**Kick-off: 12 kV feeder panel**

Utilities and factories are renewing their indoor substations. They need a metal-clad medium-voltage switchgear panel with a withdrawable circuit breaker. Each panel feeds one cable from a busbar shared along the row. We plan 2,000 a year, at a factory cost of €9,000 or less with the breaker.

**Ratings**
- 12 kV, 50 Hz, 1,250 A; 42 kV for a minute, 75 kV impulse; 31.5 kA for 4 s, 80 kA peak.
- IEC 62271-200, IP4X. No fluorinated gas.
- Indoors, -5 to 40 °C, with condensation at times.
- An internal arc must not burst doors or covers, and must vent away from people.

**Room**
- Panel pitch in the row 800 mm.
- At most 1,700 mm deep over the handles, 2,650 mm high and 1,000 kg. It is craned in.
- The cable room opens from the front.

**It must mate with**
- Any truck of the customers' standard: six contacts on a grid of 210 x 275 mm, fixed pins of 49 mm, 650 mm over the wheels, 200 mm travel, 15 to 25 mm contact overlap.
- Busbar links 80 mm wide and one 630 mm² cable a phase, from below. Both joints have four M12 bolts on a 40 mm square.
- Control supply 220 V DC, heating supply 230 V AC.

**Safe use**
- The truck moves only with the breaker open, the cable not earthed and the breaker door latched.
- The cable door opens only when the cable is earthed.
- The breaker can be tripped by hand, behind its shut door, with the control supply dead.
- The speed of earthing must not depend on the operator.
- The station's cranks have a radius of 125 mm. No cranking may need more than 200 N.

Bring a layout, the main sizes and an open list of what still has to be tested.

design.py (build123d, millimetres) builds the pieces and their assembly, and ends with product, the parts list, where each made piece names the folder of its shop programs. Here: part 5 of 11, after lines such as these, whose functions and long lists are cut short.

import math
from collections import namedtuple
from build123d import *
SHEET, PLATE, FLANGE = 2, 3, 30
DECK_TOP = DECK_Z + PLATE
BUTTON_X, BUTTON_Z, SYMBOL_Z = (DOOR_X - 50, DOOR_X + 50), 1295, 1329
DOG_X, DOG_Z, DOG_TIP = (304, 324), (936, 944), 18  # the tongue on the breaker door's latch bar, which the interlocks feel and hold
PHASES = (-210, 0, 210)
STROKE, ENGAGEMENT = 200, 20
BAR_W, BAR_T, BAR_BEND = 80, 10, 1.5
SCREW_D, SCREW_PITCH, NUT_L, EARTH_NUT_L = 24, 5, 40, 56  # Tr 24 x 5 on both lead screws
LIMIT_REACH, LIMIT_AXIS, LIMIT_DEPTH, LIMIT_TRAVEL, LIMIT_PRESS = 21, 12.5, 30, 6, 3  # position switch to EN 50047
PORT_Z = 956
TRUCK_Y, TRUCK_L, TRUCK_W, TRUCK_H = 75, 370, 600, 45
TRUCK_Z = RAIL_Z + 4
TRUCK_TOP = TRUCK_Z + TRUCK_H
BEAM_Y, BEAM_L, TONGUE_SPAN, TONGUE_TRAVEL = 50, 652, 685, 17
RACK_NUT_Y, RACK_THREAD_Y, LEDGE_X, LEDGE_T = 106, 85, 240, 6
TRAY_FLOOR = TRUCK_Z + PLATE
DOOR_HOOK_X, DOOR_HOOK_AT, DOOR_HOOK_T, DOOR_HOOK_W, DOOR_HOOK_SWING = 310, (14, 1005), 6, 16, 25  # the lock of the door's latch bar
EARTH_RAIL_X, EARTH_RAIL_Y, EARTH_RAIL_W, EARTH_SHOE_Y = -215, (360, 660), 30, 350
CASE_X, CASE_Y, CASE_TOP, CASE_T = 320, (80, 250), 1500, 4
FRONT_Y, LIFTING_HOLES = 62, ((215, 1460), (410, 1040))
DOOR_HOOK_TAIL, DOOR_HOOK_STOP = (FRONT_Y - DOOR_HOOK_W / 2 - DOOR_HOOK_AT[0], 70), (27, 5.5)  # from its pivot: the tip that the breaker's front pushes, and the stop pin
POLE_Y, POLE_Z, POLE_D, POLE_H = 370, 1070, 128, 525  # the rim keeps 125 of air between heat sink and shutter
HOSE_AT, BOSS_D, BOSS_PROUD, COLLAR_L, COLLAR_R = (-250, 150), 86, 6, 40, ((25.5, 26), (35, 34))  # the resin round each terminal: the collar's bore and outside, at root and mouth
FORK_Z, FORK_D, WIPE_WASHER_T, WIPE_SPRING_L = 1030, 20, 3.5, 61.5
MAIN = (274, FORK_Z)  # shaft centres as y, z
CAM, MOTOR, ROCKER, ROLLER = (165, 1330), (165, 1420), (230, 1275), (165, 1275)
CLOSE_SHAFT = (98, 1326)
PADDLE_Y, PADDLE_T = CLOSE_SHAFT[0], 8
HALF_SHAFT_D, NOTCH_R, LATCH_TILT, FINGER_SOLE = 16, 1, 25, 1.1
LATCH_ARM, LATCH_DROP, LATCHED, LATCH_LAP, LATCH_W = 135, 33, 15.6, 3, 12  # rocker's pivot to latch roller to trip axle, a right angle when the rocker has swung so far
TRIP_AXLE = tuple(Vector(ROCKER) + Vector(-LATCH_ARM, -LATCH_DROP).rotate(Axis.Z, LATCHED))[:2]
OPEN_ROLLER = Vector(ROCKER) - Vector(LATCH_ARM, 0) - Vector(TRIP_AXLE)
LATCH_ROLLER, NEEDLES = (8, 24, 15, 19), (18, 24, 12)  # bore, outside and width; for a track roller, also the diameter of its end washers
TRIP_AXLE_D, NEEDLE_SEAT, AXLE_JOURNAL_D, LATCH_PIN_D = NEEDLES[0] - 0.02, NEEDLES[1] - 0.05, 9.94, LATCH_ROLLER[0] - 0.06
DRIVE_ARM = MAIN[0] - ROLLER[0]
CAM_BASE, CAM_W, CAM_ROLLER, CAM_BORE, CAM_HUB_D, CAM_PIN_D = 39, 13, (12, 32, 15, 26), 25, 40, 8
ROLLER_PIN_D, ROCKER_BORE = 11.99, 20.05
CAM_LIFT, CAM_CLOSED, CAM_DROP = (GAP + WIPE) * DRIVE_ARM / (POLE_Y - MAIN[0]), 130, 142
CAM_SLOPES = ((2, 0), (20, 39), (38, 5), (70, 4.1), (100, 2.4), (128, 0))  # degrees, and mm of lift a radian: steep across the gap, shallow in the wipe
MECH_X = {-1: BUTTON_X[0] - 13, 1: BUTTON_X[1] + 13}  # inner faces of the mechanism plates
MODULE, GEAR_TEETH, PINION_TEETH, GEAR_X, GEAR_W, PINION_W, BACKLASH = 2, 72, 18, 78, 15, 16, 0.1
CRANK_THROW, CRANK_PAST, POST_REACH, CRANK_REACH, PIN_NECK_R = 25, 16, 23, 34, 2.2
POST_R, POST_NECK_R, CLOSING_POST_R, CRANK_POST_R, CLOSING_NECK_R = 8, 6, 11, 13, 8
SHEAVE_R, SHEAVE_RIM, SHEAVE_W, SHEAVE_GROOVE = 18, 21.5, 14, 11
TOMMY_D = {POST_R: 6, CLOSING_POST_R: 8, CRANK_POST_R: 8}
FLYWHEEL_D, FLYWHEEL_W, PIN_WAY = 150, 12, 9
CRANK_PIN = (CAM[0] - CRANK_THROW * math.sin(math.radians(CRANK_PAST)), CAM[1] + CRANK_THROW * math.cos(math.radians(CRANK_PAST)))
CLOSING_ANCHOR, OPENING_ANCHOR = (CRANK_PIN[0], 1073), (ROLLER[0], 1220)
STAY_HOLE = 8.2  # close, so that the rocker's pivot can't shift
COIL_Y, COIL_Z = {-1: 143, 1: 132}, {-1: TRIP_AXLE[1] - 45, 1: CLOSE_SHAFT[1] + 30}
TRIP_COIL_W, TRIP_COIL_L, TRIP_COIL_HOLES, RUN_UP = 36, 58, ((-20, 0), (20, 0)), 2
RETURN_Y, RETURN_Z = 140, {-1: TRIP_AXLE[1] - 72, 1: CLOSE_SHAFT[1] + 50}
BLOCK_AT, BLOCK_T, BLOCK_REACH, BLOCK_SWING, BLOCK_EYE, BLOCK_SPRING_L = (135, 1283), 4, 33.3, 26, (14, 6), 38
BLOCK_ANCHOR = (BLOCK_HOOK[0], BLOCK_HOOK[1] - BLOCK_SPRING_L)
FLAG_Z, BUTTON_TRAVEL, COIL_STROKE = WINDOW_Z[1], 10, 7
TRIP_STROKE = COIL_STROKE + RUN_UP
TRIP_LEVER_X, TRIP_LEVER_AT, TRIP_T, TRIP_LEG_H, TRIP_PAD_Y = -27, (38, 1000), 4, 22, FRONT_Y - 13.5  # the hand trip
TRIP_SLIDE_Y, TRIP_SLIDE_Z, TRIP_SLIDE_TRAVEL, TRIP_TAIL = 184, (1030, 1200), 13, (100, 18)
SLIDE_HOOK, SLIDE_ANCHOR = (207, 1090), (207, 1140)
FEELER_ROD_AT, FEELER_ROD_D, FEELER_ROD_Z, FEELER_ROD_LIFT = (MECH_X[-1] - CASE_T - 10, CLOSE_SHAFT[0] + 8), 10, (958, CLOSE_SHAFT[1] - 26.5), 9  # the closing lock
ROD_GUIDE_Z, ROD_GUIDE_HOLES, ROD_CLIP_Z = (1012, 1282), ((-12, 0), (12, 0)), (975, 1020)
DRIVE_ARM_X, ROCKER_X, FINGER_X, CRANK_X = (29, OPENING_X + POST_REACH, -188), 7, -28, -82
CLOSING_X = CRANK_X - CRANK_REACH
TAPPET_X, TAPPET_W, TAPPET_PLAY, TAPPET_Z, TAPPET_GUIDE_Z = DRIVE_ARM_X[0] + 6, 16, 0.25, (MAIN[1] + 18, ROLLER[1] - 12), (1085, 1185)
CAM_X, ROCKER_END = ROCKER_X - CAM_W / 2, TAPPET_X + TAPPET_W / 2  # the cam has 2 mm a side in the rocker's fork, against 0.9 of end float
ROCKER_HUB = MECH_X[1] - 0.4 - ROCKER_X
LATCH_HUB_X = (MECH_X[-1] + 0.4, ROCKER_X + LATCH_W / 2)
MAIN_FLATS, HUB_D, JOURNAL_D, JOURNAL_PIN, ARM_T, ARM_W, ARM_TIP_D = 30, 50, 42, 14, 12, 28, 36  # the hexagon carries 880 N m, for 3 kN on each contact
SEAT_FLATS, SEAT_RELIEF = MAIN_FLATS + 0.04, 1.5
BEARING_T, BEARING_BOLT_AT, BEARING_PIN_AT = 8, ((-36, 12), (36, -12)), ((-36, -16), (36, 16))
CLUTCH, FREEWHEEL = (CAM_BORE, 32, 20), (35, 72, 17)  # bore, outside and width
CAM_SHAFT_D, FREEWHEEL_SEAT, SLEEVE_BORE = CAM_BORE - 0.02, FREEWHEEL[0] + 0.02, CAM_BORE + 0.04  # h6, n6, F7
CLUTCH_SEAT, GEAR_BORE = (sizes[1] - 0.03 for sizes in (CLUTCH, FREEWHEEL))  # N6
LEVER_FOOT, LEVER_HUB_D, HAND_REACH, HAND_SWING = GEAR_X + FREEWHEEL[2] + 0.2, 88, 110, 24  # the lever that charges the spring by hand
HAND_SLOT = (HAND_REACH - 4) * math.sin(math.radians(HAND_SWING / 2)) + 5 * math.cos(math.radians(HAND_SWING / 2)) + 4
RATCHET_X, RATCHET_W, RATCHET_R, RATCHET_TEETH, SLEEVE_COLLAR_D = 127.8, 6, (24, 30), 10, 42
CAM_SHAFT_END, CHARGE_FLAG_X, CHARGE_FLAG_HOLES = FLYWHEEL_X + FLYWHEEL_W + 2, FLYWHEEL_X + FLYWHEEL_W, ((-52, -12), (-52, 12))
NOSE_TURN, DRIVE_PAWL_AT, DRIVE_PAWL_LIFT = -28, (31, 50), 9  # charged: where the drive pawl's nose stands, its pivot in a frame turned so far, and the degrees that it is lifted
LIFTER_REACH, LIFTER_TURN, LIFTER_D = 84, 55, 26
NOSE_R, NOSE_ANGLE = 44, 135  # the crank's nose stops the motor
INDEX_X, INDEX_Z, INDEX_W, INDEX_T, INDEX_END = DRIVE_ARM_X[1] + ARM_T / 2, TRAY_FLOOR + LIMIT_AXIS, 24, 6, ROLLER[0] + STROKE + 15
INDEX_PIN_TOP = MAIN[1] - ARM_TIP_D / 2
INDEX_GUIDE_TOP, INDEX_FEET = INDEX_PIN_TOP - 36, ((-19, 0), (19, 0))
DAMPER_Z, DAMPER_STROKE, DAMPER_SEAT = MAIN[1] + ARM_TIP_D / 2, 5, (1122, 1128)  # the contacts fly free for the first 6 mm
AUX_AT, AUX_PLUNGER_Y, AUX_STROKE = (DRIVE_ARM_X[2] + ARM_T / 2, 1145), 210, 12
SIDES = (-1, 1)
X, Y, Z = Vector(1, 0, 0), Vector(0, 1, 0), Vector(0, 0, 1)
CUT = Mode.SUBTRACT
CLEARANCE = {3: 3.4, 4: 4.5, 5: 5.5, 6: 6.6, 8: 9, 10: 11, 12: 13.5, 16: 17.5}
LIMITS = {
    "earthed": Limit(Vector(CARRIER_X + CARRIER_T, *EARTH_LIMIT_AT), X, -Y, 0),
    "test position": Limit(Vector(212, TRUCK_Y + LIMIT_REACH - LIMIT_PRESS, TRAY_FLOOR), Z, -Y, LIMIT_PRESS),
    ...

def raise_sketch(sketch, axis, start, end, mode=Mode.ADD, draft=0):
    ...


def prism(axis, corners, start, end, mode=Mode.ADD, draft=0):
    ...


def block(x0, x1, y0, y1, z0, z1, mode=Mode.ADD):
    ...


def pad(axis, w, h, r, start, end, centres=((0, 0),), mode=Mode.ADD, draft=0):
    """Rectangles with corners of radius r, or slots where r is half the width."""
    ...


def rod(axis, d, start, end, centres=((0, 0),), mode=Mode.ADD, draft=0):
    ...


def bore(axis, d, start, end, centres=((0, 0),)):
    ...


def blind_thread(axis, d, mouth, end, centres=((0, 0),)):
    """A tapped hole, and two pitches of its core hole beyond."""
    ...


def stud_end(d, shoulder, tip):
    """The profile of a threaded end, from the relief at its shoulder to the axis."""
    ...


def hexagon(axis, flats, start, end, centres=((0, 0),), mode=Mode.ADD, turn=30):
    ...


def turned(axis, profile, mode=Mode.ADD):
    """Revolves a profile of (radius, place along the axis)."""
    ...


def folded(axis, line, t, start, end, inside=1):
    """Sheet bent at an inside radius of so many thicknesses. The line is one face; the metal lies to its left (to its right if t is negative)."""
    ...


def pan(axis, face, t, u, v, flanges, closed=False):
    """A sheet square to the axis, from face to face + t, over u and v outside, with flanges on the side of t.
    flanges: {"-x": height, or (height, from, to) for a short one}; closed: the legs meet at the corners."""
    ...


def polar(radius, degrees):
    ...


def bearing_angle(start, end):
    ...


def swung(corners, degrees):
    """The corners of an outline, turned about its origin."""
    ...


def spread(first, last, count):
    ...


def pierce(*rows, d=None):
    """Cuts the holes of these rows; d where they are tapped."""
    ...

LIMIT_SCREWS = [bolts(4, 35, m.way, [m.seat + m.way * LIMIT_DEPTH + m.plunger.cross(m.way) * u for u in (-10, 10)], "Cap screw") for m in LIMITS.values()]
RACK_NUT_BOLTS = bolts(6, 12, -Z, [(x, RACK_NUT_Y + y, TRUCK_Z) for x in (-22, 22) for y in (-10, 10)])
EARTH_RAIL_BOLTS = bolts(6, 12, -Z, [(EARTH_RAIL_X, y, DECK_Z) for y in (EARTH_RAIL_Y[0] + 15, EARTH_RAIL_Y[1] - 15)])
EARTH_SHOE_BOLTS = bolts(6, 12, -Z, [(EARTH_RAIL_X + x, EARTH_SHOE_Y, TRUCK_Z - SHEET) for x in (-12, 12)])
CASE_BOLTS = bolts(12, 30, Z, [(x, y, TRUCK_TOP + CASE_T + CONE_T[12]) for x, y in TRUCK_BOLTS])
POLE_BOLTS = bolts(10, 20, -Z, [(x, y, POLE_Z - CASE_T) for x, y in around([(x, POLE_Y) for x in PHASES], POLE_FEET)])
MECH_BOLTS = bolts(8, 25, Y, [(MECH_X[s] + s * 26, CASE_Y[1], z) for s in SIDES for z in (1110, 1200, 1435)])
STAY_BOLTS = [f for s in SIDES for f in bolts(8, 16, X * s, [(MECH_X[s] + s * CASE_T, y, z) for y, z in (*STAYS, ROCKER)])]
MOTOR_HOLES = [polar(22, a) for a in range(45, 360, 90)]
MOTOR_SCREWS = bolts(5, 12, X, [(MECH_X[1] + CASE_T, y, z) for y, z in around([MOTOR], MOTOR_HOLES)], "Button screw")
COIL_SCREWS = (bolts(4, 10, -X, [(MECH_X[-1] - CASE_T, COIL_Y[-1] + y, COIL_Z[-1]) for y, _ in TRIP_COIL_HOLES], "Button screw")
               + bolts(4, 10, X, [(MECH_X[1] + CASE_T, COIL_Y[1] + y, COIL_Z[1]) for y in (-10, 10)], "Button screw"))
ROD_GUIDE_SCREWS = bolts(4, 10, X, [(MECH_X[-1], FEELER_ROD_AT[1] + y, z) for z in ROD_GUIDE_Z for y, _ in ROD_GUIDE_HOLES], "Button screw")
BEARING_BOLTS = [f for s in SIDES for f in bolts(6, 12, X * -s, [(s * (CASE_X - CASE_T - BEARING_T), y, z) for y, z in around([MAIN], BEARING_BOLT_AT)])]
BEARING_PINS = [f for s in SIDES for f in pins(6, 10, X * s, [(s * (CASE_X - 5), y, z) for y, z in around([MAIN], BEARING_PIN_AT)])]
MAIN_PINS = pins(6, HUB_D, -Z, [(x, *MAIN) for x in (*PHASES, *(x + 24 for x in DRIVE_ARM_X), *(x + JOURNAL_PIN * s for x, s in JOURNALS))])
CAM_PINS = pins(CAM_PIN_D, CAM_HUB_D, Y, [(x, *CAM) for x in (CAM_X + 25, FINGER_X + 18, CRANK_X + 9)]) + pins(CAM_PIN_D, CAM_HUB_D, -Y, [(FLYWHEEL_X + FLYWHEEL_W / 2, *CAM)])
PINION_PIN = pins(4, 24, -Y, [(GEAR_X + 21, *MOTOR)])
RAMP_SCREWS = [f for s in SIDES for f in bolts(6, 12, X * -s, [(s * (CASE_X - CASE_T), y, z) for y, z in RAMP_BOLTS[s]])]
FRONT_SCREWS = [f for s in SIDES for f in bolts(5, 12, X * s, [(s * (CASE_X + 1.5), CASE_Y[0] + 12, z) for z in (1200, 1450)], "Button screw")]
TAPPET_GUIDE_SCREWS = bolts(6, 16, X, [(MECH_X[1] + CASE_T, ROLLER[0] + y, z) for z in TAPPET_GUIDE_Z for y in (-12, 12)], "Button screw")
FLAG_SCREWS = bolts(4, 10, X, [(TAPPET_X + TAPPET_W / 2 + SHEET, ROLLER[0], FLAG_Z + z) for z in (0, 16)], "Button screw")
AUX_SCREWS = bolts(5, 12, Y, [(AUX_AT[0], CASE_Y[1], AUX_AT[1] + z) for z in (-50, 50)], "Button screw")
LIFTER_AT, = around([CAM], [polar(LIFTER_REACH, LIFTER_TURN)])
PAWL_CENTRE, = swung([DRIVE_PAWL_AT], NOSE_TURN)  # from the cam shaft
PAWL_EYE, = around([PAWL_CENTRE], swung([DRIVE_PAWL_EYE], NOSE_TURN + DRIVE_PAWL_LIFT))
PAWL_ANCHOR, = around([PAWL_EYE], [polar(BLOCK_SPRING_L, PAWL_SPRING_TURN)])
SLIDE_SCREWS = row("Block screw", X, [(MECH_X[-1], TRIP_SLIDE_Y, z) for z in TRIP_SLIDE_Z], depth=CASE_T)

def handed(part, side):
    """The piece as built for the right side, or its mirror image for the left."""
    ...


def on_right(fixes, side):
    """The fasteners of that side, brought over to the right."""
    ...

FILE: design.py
def make_door_hook():
    """Locked, its leg stands upright 2 mm over the dog, so that the handle's force goes straight into the pivot."""
    half, sole = DOOR_HOOK_W / 2, DOG_Z[1] + 2 - DOOR_HOOK_AT[1]
    with BuildPart() as hook:
        rod("x", 22, 0, DOOR_HOOK_T)
        prism("x", swung([(-half, 0), (-half, sole, 1), (half, sole, 1), (half, 0)], DOOR_HOOK_SWING), 0, DOOR_HOOK_T)
        with BuildSketch(mode=Mode.PRIVATE) as arm:
            SlotCenterPoint(Vector(DOOR_HOOK_TAIL) / 2, DOOR_HOOK_TAIL, DOOR_HOOK_W)
        raise_sketch(arm.sketch, "x", 0, DOOR_HOOK_T)
        bore("x", 10.1, 0, DOOR_HOOK_T)
    return hook.part


def make_racking_nut():
    foot = TRUCK_Z + PLATE - PORT_Z
    with BuildPart() as nut:
        block(-30, 30, -NUT_L / 2, NUT_L / 2, foot, -foot)
        bore("y", SCREW_D, -NUT_L / 2, NUT_L / 2)
        blind_thread("z", 6, foot, foot + 12, [(f.point.X, f.point.Y - RACK_NUT_Y) for f in RACK_NUT_BOLTS])
    return nut.part


# The index bar is welded to the beam and stays behind as the truck travels. In closing, the breaker pushes its pin down into one of
# the bar's two slots, so it can't be racked while it is closed. Between them, the position cam keeps it from closing.
def make_index_bar():
    half, tab = INDEX_W / 2, LIMITS["service position"].seat.X + 10 - INDEX_X
    with BuildPart() as bar:
        prism("z", [(-half, TRUCK_Y), (half, TRUCK_Y), (half, INDEX_END, 3), (tab, INDEX_END), (tab, INDEX_END + 14, 4), (-half, INDEX_END + 14, 4)], -INDEX_T / 2, INDEX_T / 2)
        pad("z", 12, 19, 6, -INDEX_T / 2, INDEX_T / 2, [(0, ROLLER[0]), (0, ROLLER[0] + STROKE)], CUT)
    return bar.part


def make_index_guide():
    top, half, over = INDEX_GUIDE_TOP - TRAY_FLOOR, INDEX_W / 2 + 0.5, LIMIT_AXIS + INDEX_T / 2 + 0.5
    with BuildPart() as guide:
        prism("y", [(-25, 0), (-half, 0), (-half, over), (half, over), (half, 0), (25, 0), (25, 24), (10, top), (-10, top), (-25, 24)], -12.5, 12.5)
        bore("z", 10, over, top)
        blind_thread("z", 6, 0, 11, INDEX_FEET)
    return guide.part

def make_index_pin():
    tip = INDEX_Z + INDEX_T / 2 + 3 - INDEX_PIN_TOP
    with BuildPart() as pin:
        turned("z", [(0, tip), (3.5, tip), (4.96, tip + 2.5), (4.96, -6), (8, -6), (8, -1), (7, 0), (0, 0)])
    return pin.part


def make_position_cam():
    """Welded to the beam. In either end position the feeler rod clears the closing shaft's stop pin by 2.5; from 3 mm out of it the cam holds
    the rod up behind the pin, so that the spring can't be let off."""
    (test, service), low, floor, ramp = (FEELER_ROD_AT[1] + y for y in (2.2, STROKE - 2.2)), INDEX_Z - INDEX_T / 2, FEELER_ROD_Z[0], 10.5
    with BuildPart() as cam:
        prism("x", [(TRUCK_Y, low), (service + 12, low, 2), (service + 12, floor, 2), (service, floor), (service - ramp, floor + FEELER_ROD_LIFT, 3),
                    (test + ramp, floor + FEELER_ROD_LIFT, 3), (test, floor), (TRUCK_Y, floor)], -4, 4)
    return cam.part


# The trip lever stays with the beam, behind the door's button. In the test position its pad pushes the breaker's own button. As the truck goes in,
# the trip slide runs out along its leg; in the service position the leg draws the slide down 12 mm, onto the trip latch's tail.
def make_trip_lever():
    (y, z), half, end, front, root = TRIP_LEVER_AT, TRIP_LEG_H / 2, TRIP_SLIDE_Y + STROKE + 26, TRIP_LEVER_AT[0] - 13, TRIP_PAD_Y - 2 * TRIP_T
    with BuildPart() as lever:
        folded("z", [(TRIP_LEVER_X, root - 4), (TRIP_LEVER_X, TRIP_PAD_Y), (BUTTON_X[0] - 10, TRIP_PAD_Y)], TRIP_T, BUTTON_Z - 10, BUTTON_Z + 8)
        prism("x", [(front, z - half, 8), (end, z - half, 3), (end, z + half, 3), (y + 13, z + half, 8), (root, BUTTON_Z - 30), (root, BUTTON_Z + 8), (front, BUTTON_Z + 8, 4)],
              TRIP_LEVER_X - TRIP_T, TRIP_LEVER_X)
        bore("x", 7.1, TRIP_LEVER_X - TRIP_T, TRIP_LEVER_X, [TRIP_LEVER_AT])
    return lever.part


def make_trip_lug():
    """Welded on top of the beam; x = 0 lies against the trip lever."""
    (y, z), foot = TRIP_LEVER_AT, PORT_Z + TRUCK_H / 2
    with BuildPart() as lug:
        prism("x", [(BEAM_Y + 3, foot), (TRUCK_Y - 3, foot), (TRUCK_Y - 3, foot + 4), (FRONT_Y - 2, foot + 4, 2), (FRONT_Y - 2, z + 10, 6), (y - 10, z + 10, 6), (y - 10, z - 10, 6)], -6, 0)
        bore("x", 5, -6, 0, [TRIP_LEVER_AT])
    return lug.part


def make_earth_rail():
    with BuildPart() as track:
        pad("y", EARTH_RAIL_W, BAR_T, 1, *EARTH_RAIL_Y, [(0, BAR_T / 2)])
        bore("z", 6, 0, BAR_T, [(0, f.point.Y) for f in EARTH_RAIL_BOLTS])
    return track.part


def make_earth_shoe():
    """Hangs under the tray and slides on the earth rail; it is bent further than it sits."""
    sole = DECK_TOP + BAR_T + SHEET - TRUCK_Z
    with BuildPart() as shoe:
        folded("x", [(-12, 0), (14, 0), (56, sole), (74, sole), (88, sole + 6)], -SHEET, -22, 22, 2)
        bore("z", CLEARANCE[6], 0, -SHEET, [(f.point.X - EARTH_RAIL_X, 0) for f in EARTH_SHOE_BOLTS])
    return shoe.part


# ======== Breaker housing and mechanism
def make_breaker_frame():
    """The deep rear flange stiffens the shelf against the three contact springs; its ends are cut back for the truck's bolts."""
    rear, inner = TRUCK_Y + TRUCK_L, CASE_X - CASE_T
    with BuildPart() as frame:
        folded("x", [(CASE_Y[0], CASE_TOP), (CASE_Y[1], CASE_TOP), (CASE_Y[1], POLE_Z), (rear, POLE_Z), (rear, POLE_Z - 85)], -CASE_T, -inner, inner)
        for s in SIDES:
            prism("y", [(s * 200, POLE_Z - 85), (s * 240, POLE_Z - 45), (s * inner, POLE_Z - 45), (s * inner, POLE_Z - 85)], rear - CASE_T, rear, CUT)
        bore("z", 100, POLE_Z - CASE_T, POLE_Z, [(x, POLE_Y) for x in PHASES])
        bore("z", 25, CASE_TOP - CASE_T, CASE_TOP, [HOSE_AT])
        pierce(POLE_BOLTS, MECH_BOLTS, AUX_SCREWS)
    return frame.part


def breaker_side(side):
    rear, inner = TRUCK_Y + TRUCK_L, CASE_X - CASE_T
    with BuildPart() as cheek:
        folded("y", [(240, TRUCK_TOP), (CASE_X, TRUCK_TOP), (CASE_X, CASE_TOP)], CASE_T, CASE_Y[0], rear)
        prism("x", [(CASE_Y[1], CASE_TOP), (CASE_Y[1], POLE_Z, CASE_T), (rear, POLE_Z), (rear, CASE_TOP)], inner, CASE_X, CUT)
        bore("x", JOURNAL_D, inner, CASE_X, [MAIN])
        bore("x", 25, inner, CASE_X, LIFTING_HOLES)
        bore("z", 9, TRUCK_TOP, TRUCK_TOP + CASE_T, [(inner - BEARING_T - JOURNAL_PIN, MAIN[0])])  # the journal's pin is driven in through here
        if side < 0:
            bore("x", 2 * CLOSING_POST_R + 0.3, inner, CASE_X, [CLOSING_ANCHOR])
        pierce(on_right(CASE_BOLTS + RAMP_SCREWS + BEARING_PINS, side))
        pierce(on_right(BEARING_BOLTS, side), d=6)
        pierce(on_right(FRONT_SCREWS, side), d=5)
    return handed(cheek.part, side)


def make_left_breaker_side():
    return breaker_side(-1)


def make_right_breaker_side():
    return breaker_side(1)


def make_breaker_front():
    with BuildPart() as front:
        pan("y", FRONT_Y, 1.5, (-CASE_X - 1.5, CASE_X + 1.5), (TRUCK_TOP + 5, CASE_TOP + 1.5), {"-x": 42, "+x": 42, "+z": 42, "-z": 16}, closed=True)
        bore("y", 22.5, FRONT_Y, FRONT_Y + 2, [(x, BUTTON_Z) for x in BUTTON_X])
        pad("y", 24, 14, 2, FRONT_Y, FRONT_Y + 2, [(TAPPET_X + 24, FLAG_Z), (CHARGE_FLAG_X + 20, CAM[1])], CUT)
        pad("y", FREEWHEEL[2] + 3, 2 * HAND_SLOT, 1, FRONT_Y, FRONT_Y + 2, [(LEVER_FOOT + FREEWHEEL[2] / 2, CAM[1])], CUT)
        block(TRIP_LEVER_X - TRIP_T - 8, TRIP_LEVER_X + 2, FRONT_Y, FRONT_Y + 16, TRUCK_TOP, TRIP_LEVER_AT[1] + TRIP_LEG_H / 2 + 3, CUT)
        block(DOOR_HOOK_X - DOOR_HOOK_T - 3, DOOR_HOOK_X + 2, FRONT_Y, FRONT_Y + 16, TRUCK_TOP, DOOR_HOOK_AT[1] + 17, CUT)  # passes over the door hook's lug
        pierce(FRONT_SCREWS)
    return front.part


def mechanism_plate(side):
    inner, back = abs(MECH_X[side]), CASE_Y[1] - CASE_T
    through = (inner, inner + CASE_T)
    with BuildPart() as plate:
        pan("x", inner, CASE_T, (CASE_Y[0] + 2, back), (MAIN[1] - 32, MOTOR[1] + 42), {"+y": (40, POLE_Z + 15, MOTOR[1] + 42)})
        pad("x", 120, 64, 14, *through, [(MAIN[0] - 26, MAIN[1])])
        bore("x", JOURNAL_D, *through, [MAIN])
        bore("x", 32, *through, [CAM])
        bore("x", 32.2 if side > 0 else 58, *through, [MOTOR])
        bore("x", 10, *through, [CLOSE_SHAFT, TRIP_AXLE])
        bore("x", 10.2, *through, [OPENING_ANCHOR, LIFTER_AT] if side > 0 else [CLOSING_ANCHOR])
        bore("x", 6, *through, [(RETURN_Y, RETURN_Z[side])])
        pierce(on_right(MECH_BOLTS + MOTOR_SCREWS + COIL_SCREWS + TAPPET_GUIDE_SCREWS + ROD_GUIDE_SCREWS, side))
        pierce(on_right(STAY_BOLTS, side), d=STAY_HOLE)
        if side < 0:
            pierce(on_right(LIMIT_SCREWS[3], side), d=4)
            pierce(on_right(SLIDE_SCREWS, side), d=5)
            bore("x", 6, *through, [SLIDE_ANCHOR])
        else:
            bore("x", 5, *through, [BLOCK_AT])
            bore("x", 6, *through, [BLOCK_ANCHOR])
    return handed(plate.part, side)


def make_left_mechanism_plate():
    return mechanism_plate(-1)


def make_right_mechanism_plate():
    return mechanism_plate(1)


def make_mechanism_stay():
    length = MECH_X[1] - MECH_X[-1]
    with BuildPart() as stay:
        rod("x", 20, 0, length)
        blind_thread("x", 8, 0, 16)
        blind_thread("x", 8, length, length - 16)
    return stay.part


def make_main_shaft():
    with BuildPart() as shaft:
        hexagon("x", MAIN_FLATS, 0.5 - CASE_X, CASE_X - 0.5, turn=0)
        turned("x", [(14, 0.5 - CASE_X), (18, 0.5 - CASE_X), (18, 4.5 - CASE_X)], CUT)  # leads it through the hubs
        bore("z", 6, -MAIN_FLATS, MAIN_FLATS, [(f.point.X, 0) for f in MAIN_PINS])
    return shaft.part


def blend_hub(casting, x, d, radius=2):
    """Fillets the hub of this diameter where it leaves the face at x."""
    face = casting.faces().filter_by(Plane.YZ).filter_by_position(Axis.X, x - 1, x + 1)[0]
    fillet([edge for edge in face.edges().filter_by(GeomType.CIRCLE) if abs(2 * edge.radius - d) < 0.01], radius)


def shaft_seat(start, end, pin):
    """The broached hexagon, with a round relief in each corner, takes the torque; the pin only keeps the hub in its place."""
    hexagon("x", SEAT_FLATS, start, end, mode=CUT, turn=0)
    bore("x", 2 * SEAT_RELIEF, start, end, [polar(SEAT_FLATS / math.sqrt(3) + 0.2 - SEAT_RELIEF, 60 * k) for k in range(6)])
    bore("z", 6, -HUB_D / 2, HUB_D / 2, [(pin, 0)])


def make_shaft_journal():
    """Turns in the plate that lies below x = 0."""
    r = JOURNAL_D / 2 - 0.03
    with BuildPart() as journal:
        turned("x", [(0, -CASE_T), (r, -CASE_T), (r, 0.1), (HUB_D / 2, 0.1), (HUB_D / 2, JOURNAL_PIN + 7), (0, JOURNAL_PIN + 7)])
        shaft_seat(-CASE_T, JOURNAL_PIN + 7, JOURNAL_PIN)
    return journal.part


def make_shaft_bearing():
    """The mechanism plates set the main shaft's line. This outer bearing floats on its bolts until the shaft turns freely, and is then clamped, drilled with the side and pinned."""
    through = (-BEARING_T / 2, BEARING_T / 2)
    with BuildPart() as bearing:
        pad("x", 94, 58, 8, *through)
        bore("x", JOURNAL_D, *through)
        bore("x", 8, *through, BEARING_BOLT_AT)
        bore("x", 6, *through, BEARING_PIN_AT)
    return bearing.part


def pole_lever_casting():
    """Its round-nosed fork works between the two washers of the wipe spring."""
    reach = POLE_Y - MAIN[0]
    with BuildPart() as casting:
        rod("x", HUB_D, -19, 19)
        prism("x", [(0, -16), (reach - 20, -7), (reach, -7), (reach, 7), (reach - 20, 7), (0, 16)], -19, 19)
        fillet(casting.edges().filter_by(Axis.X).filter_by_position(Axis.Y, 15, HUB_D / 2), 6)
        rod("x", FORK_D, -19, 19, [(reach, 0)])
        fillet(casting.edges().filter_by(Axis.X).filter_by_position(Axis.Y, reach - 9, reach - 5), 2)
        pad("z", 17, 40, 8.5, -20, 20, [(0, reach + 10)], CUT)
    return casting.part


def make_pole_lever():
    with BuildPart() as lever:
        add(pole_lever_casting())
        shaft_seat(-19, 19, 0)
    return lever.part


def make_wipe_washer():
    with BuildPart() as ring:
        turned("z", [(8.15, 0), (17, 0), (17, WIPE_WASHER_T), (8.15, WIPE_WASHER_T)])
    return ring.part


def drive_arm_casting():
    with BuildPart() as casting:
        rod("x", HUB_D, 0, MECH_X[1] - DRIVE_ARM_X[0] - 1)
        rod("x", ARM_TIP_D, 0, ARM_T, [(-DRIVE_ARM, 0)])
        prism("x", [(-DRIVE_ARM, ARM_W / 2), (-DRIVE_ARM, -ARM_W / 2), (-40, -23, 100), (0, -23), (0, 23), (-58, ARM_W / 2)], 0, ARM_T)  # deepest where the moment is
        blend_hub(casting, ARM_T, HUB_D)
    return casting.part


def make_drive_arm():
    with BuildPart() as arm:
        add(drive_arm_casting())
        shaft_seat(0, HUB_D, 24)
        bore("x", 10, 0, ARM_T, [(-DRIVE_ARM, 0)])
    return arm.part


def make_damper_bracket():
    """Welded to the frame's back wall."""
    front, back, (low, high) = ROLLER[0] - 20, CASE_Y[1] - CASE_T, DAMPER_SEAT
    with BuildPart() as bracket:
        folded("y", [(-13.5, low), (28, low), (28, low + 60)], high - low, front, back, 1.5)
        prism("x", [(front, low + 26), (back - 25, low + 60), (front, low + 60)], 20, 28, CUT)
        bore("z", 20, low, high, [(0, ROLLER[0])])
    return bracket.part


def damper_body(d, length, stem, depth):
    """z = 0 is the end of its rod, pushed home."""
    r, hole = d / 2, stem / 2 + 0.05
    with BuildPart() as body:
        turned("z", [(hole, 4), (r - 1, 4), (r, 5), (r, length - 1), (r - 1, length), (0, length), (0, depth), (hole, depth)])
    return body.part


def damper_rod(d, length):
    with BuildPart() as stem:
        turned("z", [(0, 0), (d, 0, 1), (d, 3), (d / 2, 3), (d / 2, length), (0, length)])
    return stem.part


def make_damper():
    return damper_body(20, 90, 6, 40)


def make_damper_rod():
    return damper_rod(6, 38)


def make_tappet():
    """Stands between the rocker and the drive arm; the opening spring keeps it pressed."""
    with BuildPart() as tappet:
        pad("z", TAPPET_W, TAPPET_W, 0, 0, TAPPET_Z[1] - TAPPET_Z[0])
        bore("x", 4, -TAPPET_W / 2, TAPPET_W / 2, [(0, f.point.Z - TAPPET_Z[0]) for f in FLAG_SCREWS])
    return tappet.part


def make_tappet_guide():
    foot = MECH_X[1] - TAPPET_X
    with BuildPart() as guide:
        prism("z", [(foot, -20), (foot, 20), (-16, 20, 6), (-16, -20, 6)], -6, 6)
        pad("z", TAPPET_W + TAPPET_PLAY, TAPPET_W + TAPPET_PLAY, 0, -6, 6, mode=CUT)
        blind_thread("x", 6, foot, foot - 15, [(-12, 0), (12, 0)])
    return guide.part


def make_position_flag():
    front = FRONT_Y + 5 - ROLLER[0]
    with BuildPart() as flag:
        folded("z", [(0, 10), (0, front), (32, front)], SHEET, -9, 26)
        bore("x", CLEARANCE[4], 0, SHEET, [(0, f.point.Z - FLAG_Z) for f in FLAG_SCREWS])
    return flag.part


def rocker_casting():
    """Its fork carries the cam's roller and, at the tip, the roller that the trip latch holds. The long hub takes the twist of the tappet's 8.9 kN."""
    tip, roller, gap = -LATCH_ARM - 11, ROLLER[0] - ROCKER[0], LATCH_ROLLER[2] / 2 + 0.25
    slot = [(gap, tip - 1), (gap, 12 - LATCH_ARM), (8.5, 16 - LATCH_ARM), (8.5, -17, 3)]
    with BuildPart() as casting:
        rod("x", 30, -16, 16)
        rod("x", 27, 16, ROCKER_HUB)
        prism("x", [(0, 14), (roller - 10, 17), (tip, 10, 10), (tip, -10, 10), (roller - 10, -17), (0, -14)], -16, 16)
        prism("z", [*slot, *((-x, *rest) for x, *rest in slot[::-1])], -18, 18, CUT)
        rod("x", 24, 16, ROCKER_END - ROCKER_X, [(roller, 0)])
        blend_hub(casting, 16, 24)
        blend_hub(casting, 16, 27, 1)
    return casting.part


def make_rocker():
    with BuildPart() as rocker:
        add(rocker_casting())
        bore("x", ROCKER_BORE, -16, ROCKER_HUB)
        bore("x", 12, -16, ROCKER_END, [(ROLLER[0] - ROCKER[0], 0)])
        bore("x", LATCH_ROLLER[0], -16, 16, [(-LATCH_ARM, 0)])
    return rocker.part


def sleeve(inside, outside, length):
    with BuildPart() as tube:
        turned("x", [(inside / 2, 0), (outside / 2, 0), (outside / 2, length), (inside / 2, length)])
    return tube.part


def make_rocker_spacer():
    return sleeve(20.2, 25, 46.5)


def roller_tyre(sizes):
    _, outside, width, washers = sizes
    return sleeve(washers + 0.1, outside, width - 1)


def roller_ring(sizes):
    inside, _, width, washers = sizes
    return sleeve(inside, washers, width)


def make_cam_roller():
    return roller_tyre(CAM_ROLLER)


def make_cam_roller_ring():
    return roller_ring(CAM_ROLLER)


def make_freewheel():
    return sleeve(*FREEWHEEL)


def make_roller_pin():
    """Its far end carries the tail of the closing block."""
    r, groove, end = ROLLER_PIN_D / 2, ROCKER_END - ROCKER_X + 16.2, MECH_X[1] - ROCKER_X + 15
    undercut = [(r - 0.7, 0, 0.6), (r - 0.7, 2.5, 0.6), (r, 2.5)]
    with BuildPart() as pin:
        turned("x", [(0, -3), (9, -3), (9, 0), *undercut, (r, groove), (4, groove), (4, groove + 1.05), (r, groove + 1.05), (r, end), (0, end)])
    return pin.part


def make_closing_block():
    """Follows the rocker. While the breaker is closed its lug stands behind the closing paddle, so that the spring can't be let off again."""
    sole, low, high = ROLLER[1] + ROLLER_PIN_D / 2 - BLOCK_AT[1], -7, 5
    tail = [(4, -10, 10), (13, sole, 5), (46, sole, 2), (46, sole + 9, 4), (16, 14, 20), (-4, 12, 12)]
    with BuildPart() as pawl:
        folded("z", [(0, -20), (0, -BLOCK_REACH), (-22, -BLOCK_REACH)], -BLOCK_T, low, high)
        prism("x", [(-20, low), *swung(tail, -BLOCK_SWING), (-20, high)], 0, -BLOCK_T)
        bore("x", 7.1, 0, -BLOCK_T)
        bore("x", 6, 0, -BLOCK_T, swung([BLOCK_EYE], -BLOCK_SWING))
    return pawl.part


def make_cam_shaft():
    with BuildPart() as shaft:
        rod("x", CAM_SHAFT_D, CRANK_X, CAM_SHAFT_END)
        chamfer(shaft.edges().filter_by(GeomType.CIRCLE), 1)
        bore("y", CAM_PIN_D, -CAM_BORE, CAM_BORE, [(f.point.X, 0) for f in CAM_PINS])
    return shaft.part


def make_roller_clutch():
    return sleeve(*CLUTCH)


def make_clutch_housing():
    """Welded to the left plate; its clutch keeps the cam shaft from running back."""
    return sleeve(CLUTCH_SEAT, 45, CLUTCH[2])


def make_charging_lever():
    """Pumped with a 12 mm bar, it turns the drive sleeve through its own freewheel."""
    width, root = FREEWHEEL[2], -LEVER_HUB_D / 2
    with BuildPart() as lever:
        rod("x", LEVER_HUB_D, 0, width)
        pad("x", HAND_REACH, 18, 4, 0, width, [(-HAND_REACH / 2, 0)])
        fillet(lever.edges().filter_by(Axis.X).filter_by_position(Axis.Y, root, root + 3), 20)
        bore("x", GEAR_BORE, 0, width)
        bore("y", 12.5, -HAND_REACH, 45 - HAND_REACH, [(width / 2, 0)])
    return lever.part


# Motor and hand lever turn a sleeve that is loose on the cam shaft, and its ratchet drives the shaft through a pawl on the flywheel. Past dead
# centre the spring takes the shaft ahead, and the pawl's tail runs onto the lifter post: 5 degrees before the latch the pawl is clear of the
# teeth, so that the motor's run-on and any further stroke of the lever turn the sleeve alone. The latch bears only the spring's 0.35 kN.
def ratchet_outline():
    root, tip = RATCHET_R
    faces = [NOSE_TURN + CAM_CLOSED - 0.2 + 360 * k / RATCHET_TEETH for k in range(RATCHET_TEETH)]
    return [corner for a in faces for corner in (polar(tip, a - 3), polar(tip, a), (*polar(root, a), 3))]


def make_drive_sleeve():
    """Under load it turns with the cam shaft; it runs on it, greased, only when the pawl is out."""
    start, collar, r = GEAR_X - 0.3, LEVER_FOOT + FREEWHEEL[2] + 0.5, FREEWHEEL_SEAT / 2
    with BuildPart() as tube:
        turned("x", [(0, start), (r - 0.5, start), (r, start + 1), (r, collar), (SLEEVE_COLLAR_D / 2, collar), (SLEEVE_COLLAR_D / 2, RATCHET_X), (0, RATCHET_X)])
        prism("x", ratchet_outline(), RATCHET_X, RATCHET_X + RATCHET_W)
        bore("x", SLEEVE_BORE, start, RATCHET_X + RATCHET_W)
    return tube.part


def make_drive_pawl():
    """Drawn lifted; the origin lies on the cam shaft's axis. The tooth's 2 kN passes inside its pivot, and draws the nose in."""
    drop, heel, dwell = DRIVE_PAWL_AT[1], RATCHET_R[0] + 0.3 - DRIVE_PAWL_AT[0], LIFTER_REACH - LIFTER_D / 2
    leg = [(-9, 0), (-5, -32, 20), (heel, -drop, 3), (3, -drop, 1), (9, 0)]
    tail = [(61, -29), (dwell, -5, 4), (dwell, 2.5, 4), (dwell - 11, 19.5, 2), (54, 15, 3), (45, -22)]
    with BuildPart() as pawl:
        rod("x", 20, 0, RATCHET_W, [PAWL_CENTRE])
        prism("x", [(PAWL_CENTRE[0] + u, PAWL_CENTRE[1] + v, *r) for u, v, *r in swung(leg, NOSE_TURN + DRIVE_PAWL_LIFT)], 0, RATCHET_W)
        prism("x", swung(tail, LIFTER_TURN), 0, RATCHET_W)
        bore("x", 10.1, 0, RATCHET_W, [PAWL_CENTRE])
        bore("x", 6, 0, RATCHET_W, [PAWL_EYE])
    return pawl.part


def make_lifter_post():
    """Stands on the right mechanism plate, outside the gear; its head lies in the pawl's plane."""
    head, r = RATCHET_X - MECH_X[1] - CASE_T - 0.8, LIFTER_D / 2
    with BuildPart() as post:
        turned("z", [*stud_end(10, 0, -14)[::-1], (POST_R, 0), (POST_R, head), (r, head), (r, head + RATCHET_W), (0, head + RATCHET_W)])
        bore("y", TOMMY_D[POST_R], -POST_R, POST_R, [(0, 36)])
    return post.part


def make_charge_flag():
    """Turns with the flywheel, and stands behind its window while the spring is charged."""
    middle = CHARGE_FLAG_HOLES[0][0]
    with BuildPart() as flag:
        folded("z", [(0, middle), (0, -76), (34, -76)], SHEET, -11, 11)
        pad("x", 16, 38, 4, 0, SHEET, [(middle, 0)])
        bore("x", CLEARANCE[5], 0, SHEET, CHARGE_FLAG_HOLES)
    return flag.part


# Let off, the spring turns the shaft with 20 N m against 9 of friction, and gives 95 J: 48 go into the frame and the contact and opening springs, and
# about 30 into friction. The contacts touch after 24 ms, at 0.9 m/s. Charging takes 7 s, and 61 N m at its peak.
def cam_rise(stock):
    """Points of the rising flank, one roller's radius inside the roller's path. Spring and flywheel together carry the stroke to its end."""
    path = [(*CAM_SLOPES[0], 0)]
    for (start, first), (end, last) in zip(CAM_SLOPES, CAM_SLOPES[1:]):
        for turn, slope in list(zip(spread(start, end, 4), spread(first, last, 4)))[1:]:
            path.append((turn, slope, path[-1][2] + math.radians(turn - path[-1][0]) * (slope + path[-1][1]) / 2))
    to_size, r = CAM_LIFT / path[-1][2], CAM_ROLLER[1] / 2
    centres = [(CAM_BASE + r + lift * to_size, -90 - turn, slope * to_size) for turn, slope, lift in path]
    return [Vector(polar(radius, a)) - Vector(polar(r - stock, a + math.degrees(math.atan2(slope, radius)))) for radius, a, slope in centres]


def closing_cam_casting(stock=0):
    """Rises while the spring runs down, dwells, and drops before the spring is at rest, so that the breaker can trip at once. stock: on its track."""
    top = CAM_BASE + CAM_LIFT
    on_flank = lambda radius, turn: polar(radius + stock, -90 - turn)
    along = lambda turn: polar(1, -180 - turn)
    start, high, drop = CAM_SLOPES[0][0], CAM_SLOPES[-1][0], CAM_DROP + math.degrees(stock / top)
    with BuildPart() as casting:
        with BuildSketch(Plane.YZ) as track:
            with BuildLine():
                Spline(cam_rise(stock), tangents=(along(start), along(high)), tangent_scalars=(1, 1))
                ThreePointArc([on_flank(top, a) for a in spread(high, drop, 3)])
                Line(on_flank(top, drop), on_flank(CAM_BASE, drop))
                ThreePointArc([on_flank(CAM_BASE, a) for a in spread(drop, 360 + start, 3)])
            make_face()
            for radius, corner in ((top, 3 + stock), (CAM_BASE, 10 - stock)):
                fillet(track.vertices().sort_by_distance((*on_flank(radius, drop), 0))[0], corner)
        extrude(amount=CAM_W)
        rod("x", CAM_HUB_D, CAM_W, 34)
        blend_hub(casting, CAM_W, CAM_HUB_D)
    return casting.part


def cam_shaft_seat(length, pin):
    bore("x", CAM_BORE, 0, length)
    bore("y", CAM_PIN_D, -CAM_HUB_D, CAM_HUB_D, [(pin, 0)])


def make_closing_cam():
    with BuildPart() as cam:
        add(closing_cam_casting())
        cam_shaft_seat(34, 25)
    return cam.part


def latch_finger_casting():
    """Rests on the closing shaft and holds the charged spring just past dead centre."""
    with BuildPart() as casting:
        rod("x", CAM_HUB_D, 0, 26)
        prism("x", [(-60.8, FINGER_SOLE), (-50, FINGER_SOLE), (-12, -12), (0, 18), (-59.5, 9)], 0, 10)
        blend_hub(casting, 10, CAM_HUB_D)
    return casting.part


def make_latch_finger():
    with BuildPart() as finger:
        add(latch_finger_casting())
        cam_shaft_seat(26, 18)
    return finger.part


def make_spring_crank():
    pin = (CRANK_PIN[0] - CAM[0], CRANK_PIN[1] - CAM[1])
    with BuildPart() as crank:
        prism("x", swung([(NOSE_R, -6, 5), (NOSE_R, 6, 5), (8, 20, 20), (-20, 20, 19), (-20, -8, 20), (4, -32, 14), (28, -32, 14)], NOSE_ANGLE), 0, 18.3)
        cam_shaft_seat(19, 9)
        bore("x", 16, 0, 19, [pin])
    return crank.part


def make_flywheel():
    """Carries the spring's early work over to the wipe, bears the drive pawl, and keeps the drive sleeve in its place. Its pin is driven in from the rim."""
    hub, rim, pin = CAM_HUB_D / 2, FLYWHEEL_D / 2, FLYWHEEL_W / 2
    with BuildPart() as wheel:
        turned("x", [(0, 0), (rim, 0, 1), (rim, FLYWHEEL_W, 1), (0, FLYWHEEL_W)])
        cam_shaft_seat(FLYWHEEL_W, pin)
        for s in SIDES:
            bore("y", PIN_WAY, s * hub, s * rim, [(pin, 0)])
        for d, holes in ((8, [PAWL_CENTRE]), (6, [PAWL_ANCHOR]), (5, CHARGE_FLAG_HOLES)):
            bore("x", d, 0, FLYWHEEL_W, holes)
    return wheel.part


def between_plates(left_r, right_r, *steps, stub=6):
    """A shaft with a journal in each mechanism plate; steps: its profile between the two shoulders."""
    r, left, right = AXLE_JOURNAL_D / 2, MECH_X[-1] + 0.4, MECH_X[1] - 0.4
    turned("x", [(0, left - stub), (r, left - stub), (r, left, 0.5), (left_r, left), *steps, (right_r, right), (r, right, 0.5), (r, right + 6), (0, right + 6)])


def make_closing_shaft():
    """A half shaft: it is cut to its middle where the latch finger passes."""
    r = HALF_SHAFT_D / 2
    across, out = (Vector(0, *polar(1, bearing_angle(CLOSE_SHAFT, CAM) + LATCH_TILT - a)) for a in (0, 90))
    with BuildPart() as shaft:
        between_plates(r, r, stub=22)
        with BuildSketch(Plane(X * (FINGER_X + 5) + out * r, x_dir=X, z_dir=across)):
            RectangleRounded(16, HALF_SHAFT_D, NOTCH_R)
        extrude(amount=HALF_SHAFT_D, both=True, mode=CUT)
        bore("z", 6, -r, r, [(BUTTON_X[1], 0)])
        bore("z", 5, -r, r, [(FEELER_ROD_AT[0], 0)])
    return shaft.part


# The closed breaker pulls on the trip latch with 4.3 kN. The beak's sole is an arc about the axle, and roller and latch run on needles,
# so 2.6 N m frees it: 58 N from the coil, or 30 N on the button. While the breaker is open, the latch leans on the roller's side; on closing,
# the beak follows the roller's shoulder during the wipe, and is over its centre 4 to 9 ms before the cam drops.
def trip_latch_casting():
    """Hub, hook, paddle and tail in one; the origin lies on its axle."""
    sole, paddle_x = LATCH_DROP + LATCH_ROLLER[1] / 2, (BUTTON_X[0] - PADDLE_T / 2, BUTTON_X[0] + PADDLE_T / 2)
    beak = swung([(-LATCH_LAP, 8), (-LATCH_LAP, OPEN_ROLLER.length + 4, 2), (3, OPEN_ROLLER.length + 4, 2)], LATCHED)
    front, back, top, neck = PADDLE_Y - 3 - TRIP_AXLE[0], PADDLE_Y + 3 - TRIP_AXLE[0], BUTTON_Z + 6 - TRIP_AXLE[1], RETURN_Z[-1] - TRIP_AXLE[1]
    with BuildPart() as casting:
        prism("x", [*beak, (17, 53, 14), (21, 30, 40), (14, 0)], LATCH_HUB_X[1] - LATCH_W, LATCH_HUB_X[1])
        prism("x", [(front, top, 2), (back, top, 2), (5, TRIP_TAIL[1] + 3, 6), (*TRIP_TAIL, 2), (TRIP_TAIL[0], TRIP_TAIL[1] - 6, 2), (8, 2), (back, -36, 30), (back, neck - 5), (front, neck - 5)], *paddle_x)
        rod("x", NEEDLES[1] + 8, *LATCH_HUB_X)
        fillet([edge for edge in casting.edges(Select.NEW) if edge.center().X < LATCH_HUB_X[1] - 1], 1.5)
        block(*paddle_x, front, back, neck - 1.5, neck + 1.5, CUT)
        rod("z", 2 * PIN_NECK_R, neck - 1.5, neck + 1.5, [(BUTTON_X[0], (front + back) / 2)])
    return casting.part


def make_trip_latch():
    r, wall = LATCH_ROLLER[1] / 2, LATCH_ROLLER[1] / 2 + 0.3
    with BuildPart() as latch:
        add(trip_latch_casting())
        with BuildSketch(mode=Mode.PRIVATE) as throat:
            Circle(LATCH_DROP + r)
            with Locations((0, LATCH_DROP)):
                Rectangle(2 * wall, 2 * r + 6, mode=Mode.INTERSECT)
            fillet(throat.vertices().group_by(Axis.X)[-1], 9)
        raise_sketch(throat.sketch.rotate(Axis.Z, LATCHED), "x", LATCH_HUB_X[1] - LATCH_W, LATCH_HUB_X[1], CUT)
        bore("x", NEEDLE_SEAT, *LATCH_HUB_X)
    return latch.part


def make_trip_axle():
    r, shoulder = TRIP_AXLE_D / 2, LATCH_HUB_X[1] + 0.4
    with BuildPart() as axle:
        between_plates(r - 0.5, r + 2, (r, LATCH_HUB_X[0] + 1.5), (r, shoulder, 0.6), (r + 2, shoulder))
    return axle.part


def make_needle_bearing():
    return sleeve(*NEEDLES)


def make_latch_roller():
    return roller_tyre(LATCH_ROLLER)


def make_latch_roller_ring():
    return roller_ring(LATCH_ROLLER)


def make_latch_pin(tail_d=10):
    """Carries the latch roller in the rocker's fork. Its tail stands 2 proud, and is spun over to that diameter."""
    r, end = LATCH_PIN_D / 2, 16 + 2 * (LATCH_PIN_D / tail_d) ** 2
    with BuildPart() as pin:
        turned("x", [(0, -18), (6, -18), (6, -16), (r, -16), (r, 16), (0, 16)])
        rod("x", tail_d, 16, end)
    return pin.part


def spring_post(stud, stud_l, r, neck, reach, length, tommy):
    """Its stud points to -z, and the spring's loop lies in the groove at reach. A bar through the tommy hole tightens it."""
    floor, mouth = 0.3 * neck, 0.3 * neck + r - neck
    with BuildPart() as post:
        turned("z", [*stud_end(stud, 0, -stud_l)[::-1], (r, 0), (r, reach - mouth), (neck, reach - floor), (neck, reach + floor), (r, reach + mouth), (r, length), (0, length)])
        bore("y", TOMMY_D[r], -r, r, [(0, tommy)])
    return post.part


def make_spring_post():
    return spring_post(10, 14, POST_R, POST_NECK_R, POST_REACH, POST_REACH + 10, 10)


def make_crank_post():
    """Its hardened and ground journal is the inner race of the sheave's needle bearing. A bar through the tommy hole tightens it."""
    r, (shoulder, end) = TRIP_AXLE_D / 2, (CRANK_REACH + s * (SHEAVE_W / 2 + 0.2) for s in SIDES)
    with BuildPart() as post:
        turned("z", [*stud_end(16, 0, -18)[::-1], (CRANK_POST_R, 0), (CRANK_POST_R, shoulder), (r, shoulder, 0.6), (r, end - 0.5), (r - 0.5, end), (0, end)])
        bore("y", TOMMY_D[CRANK_POST_R], -CRANK_POST_R, CRANK_POST_R, [(0, 12)])
        blind_thread("z", 8, end, end - 14.5)
    return post.part


def make_crank_sheave():
    """The closing spring's loop lies still in its round groove, while the crank post turns in the needle bearing."""
    with BuildPart() as sheave:
        rod("z", 2 * SHEAVE_RIM, -SHEAVE_W / 2, SHEAVE_W / 2)
        Torus(SHEAVE_R + SHEAVE_GROOVE / 2, SHEAVE_GROOVE / 2, mode=CUT)
        bore("z", NEEDLE_SEAT, -SHEAVE_W / 2, SHEAVE_W / 2)
    return sheave.part


def make_anchor_bar():
    """Spans from the left mechanism plate to the breaker's side, so that both take the closing spring's 3 kN in their own plane."""
    plate = MECH_X[-1] - CASE_T
    return spring_post(10, 14, CLOSING_POST_R, CLOSING_NECK_R, plate - CLOSING_X, plate + CASE_X, 10)

def involute_teeth(teeth, phase):
    """20 degrees pressure angle; a tooth stands at the phase angle."""
    pitch = MODULE * teeth / 2
    base, root, tip = pitch * math.cos(math.radians(20)), pitch - 1.25 * MODULE, pitch + MODULE
    unrolled = lambda r: math.degrees(math.tan(math.acos(base / r)) - math.acos(base / r))
    half = lambda r: 90 / teeth - math.degrees(BACKLASH / 2 / pitch) + unrolled(pitch) - unrolled(max(r, base))
    radii = spread(max(base, root), tip, 4)
    with BuildSketch(mode=Mode.PRIVATE) as sketch:
        with BuildLine():
            for middle in (phase + 360 * k / teeth for k in range(teeth)):
                for s in SIDES:
                    Spline([polar(r, middle + s * half(r)) for r in radii])
                    if root < base:
                        Line(polar(root, middle + s * half(root)), polar(base, middle + s * half(root)))
                ThreePointArc([polar(tip, middle + s * half(tip)) for s in (-1, 0, 1)])
                ThreePointArc([polar(root, middle + a) for a in spread(half(root), 360 / teeth - half(root), 3)])
        make_face()
    return sketch.sketch


def make_charging_gear():
    with BuildPart() as gear:
        raise_sketch(involute_teeth(GEAR_TEETH, 90), "x", 0, GEAR_W)
        bore("x", GEAR_BORE, 0, GEAR_W)
        rod("x", GEAR_BORE + 2, GEAR_W, GEAR_W - 1, mode=CUT, draft=45)  # lead-in for the freewheel
    return gear.part


def make_charging_pinion():
    with BuildPart() as pinion:
        raise_sketch(involute_teeth(PINION_TEETH, 270 + 180 / PINION_TEETH), "x", 0, PINION_W)
        rod("x", 24, PINION_W, 26)
        bore("x", 12, 0, 26)
        bore("y", 4, -12, 12, [(21, 0)])
    return pinion.part


def make_charging_motor():
    with BuildPart() as motor:
        turned("x", [(0, -153.5), (26, -153.5), (26, -61.5), (28, -61.5), (28, 0), (16, 0), (16, 4), (6.05, 4), (6.05, -16), (0, -16)])
        bore("x", 5, 0, -10, MOTOR_HOLES)
    return motor.part


def make_motor_shaft():
    with BuildPart() as shaft:
        rod("x", 12, -16, 34)
        bore("y", 4, -6, 6, [(PINION_PIN[0].point.X - MECH_X[1], 0)])
    return shaft.part


def make_release_coil():
    """Its base lies on the plate at +x; the plunger pushes toward -y."""
    with BuildPart() as coil:
        block(-11, 13, -19.5, 19.5, -14, 14)
        bore("y", 10.1, -15, 19.5)
        bore("y", 4.1, -19.5, -15)
        bore("x", 4, 6.5, 13, [(-10, 0), (10, 0)])
    return coil.part


def make_release_plunger():
    with BuildPart() as plunger:
        rod("y", 10, -8, 19.5)
        rod("y", 4, PADDLE_Y + 3 - COIL_Y[1], -8)
    return plunger.part


def make_trip_coil():
    """Its base lies on the plate at -x. Where the plunger meets the latch it gives 130 N, and 65 N at 70% of the voltage."""
    half, base = TRIP_COIL_L / 2, -TRIP_COIL_W / 2
    with BuildPart() as coil:
        pad("y", TRIP_COIL_W, TRIP_COIL_W, 2, -half, half)
        bore("y", 16.1, -TRIP_STROKE, half)
        bore("y", 6.1, -half, 0)
        bore("x", 4, base, base + 7, TRIP_COIL_HOLES)
    return coil.part


def make_trip_plunger():
    tip = PADDLE_Y + 3 + RUN_UP - COIL_Y[-1]
    with BuildPart() as plunger:
        turned("y", [(0, tip), (6, tip, 1), (6, tip + 3), (3, tip + 3), (3, 0), (8, 0), (8, TRIP_COIL_L / 2), (0, TRIP_COIL_L / 2)])
    return plunger.part


def make_trip_slide():
    """Runs inside the left mechanism plate. The trip lever's leg lies on its toe; its spring holds both up."""
    face, y, leg, finger = MECH_X[-1] + 0.1, TRIP_SLIDE_Y, TRIP_LEVER_AT[1], TRIP_AXLE[1] + TRIP_TAIL[1] + 1
    through, low, top, ear = (face, face + TRIP_T), leg - 27, finger + 16, SLIDE_HOOK
    with BuildPart() as slide:
        prism("x", [(y - 9, low, 3), (y + 9, low), (y + 9, ear[1] - 8, 2), (ear[0] + 8, ear[1] - 8, 5), (ear[0] + 8, ear[1] + 8, 5), (y + 9, ear[1] + 8, 2), (y + 9, top), (y - 9, top, 3)], *through)
        for tip, heights in ((TRIP_LEVER_X + 7, (low, leg - TRIP_LEG_H / 2)), (BUTTON_X[0] + 8, (finger, top))):
            folded("z", [(face, y), (face, y + 17), (tip, y + 17)], -TRIP_T, *heights)
        pad("x", 7.2, 7.2 + TRIP_SLIDE_TRAVEL, 3.6, *through, [(y, z + 0.1 + TRIP_SLIDE_TRAVEL / 2) for z in TRIP_SLIDE_Z], CUT)
        bore("x", 6, *through, [SLIDE_HOOK])
    return slide.part


def make_feeler_rod():
    r, (tip, top) = FEELER_ROD_D / 2, FEELER_ROD_Z
    grooves = [p for z in ROD_CLIP_Z for p in ((r, z - tip - 0.05), (4, z - tip - 0.05), (4, z - tip + 1), (r, z - tip + 1))]
    with BuildPart() as feeler:
        turned("z", [(0, 0), (r, 0, 4.5), *grooves, (r, top - tip), (0, top - tip)])
    return feeler.part


def make_rod_guide():
    with BuildPart() as guide:
        pad("y", 20, 12, 0, -18, 18)
        bore("z", FEELER_ROD_D + 0.2, -6, 6)
        bore("x", 4, -10, 10, ROD_GUIDE_HOLES)
    return guide.part


def make_breaker_button():
    tip = PADDLE_Y - 3 - FRONT_Y
    with BuildPart() as button:
        turned("y", [(0, -13), (12, -13), (12, -11), (4, -11), (4, 20), (3, 20), (3, 20.75), (4, 20.75), (4, tip, 1), (0, tip)])
    return button.part


def make_button_bush():
    with BuildPart() as bush:  # thread M22 x 1.5
        turned("y", [(4.1, -1), (14, -1), (14, 0), (9.8, 0), (9.8, 2), (11, 2), (11, 8.8), (9.8, 10), (7, 10), (7, 20), (4.1, 20)])
    return bush.part


def make_auxiliary_switch():
    with BuildPart() as switch:
        pad("y", 50, 120, 3, 0, -14)
        pad("y", 46, 100, 3, -14, -60)
        bore("y", 5, 0, -10, [(0, -50), (0, 50)])
        bore("z", 8.2, -50, 0, [(0, AUX_PLUNGER_Y - CASE_Y[1] + CASE_T)])
    return switch.part


def make_auxiliary_plunger():
    with BuildPart() as plunger:
        turned("z", [(0, 0), (4, 0, 3.5), (4, 90), (0, 90)])
    return plunger.part
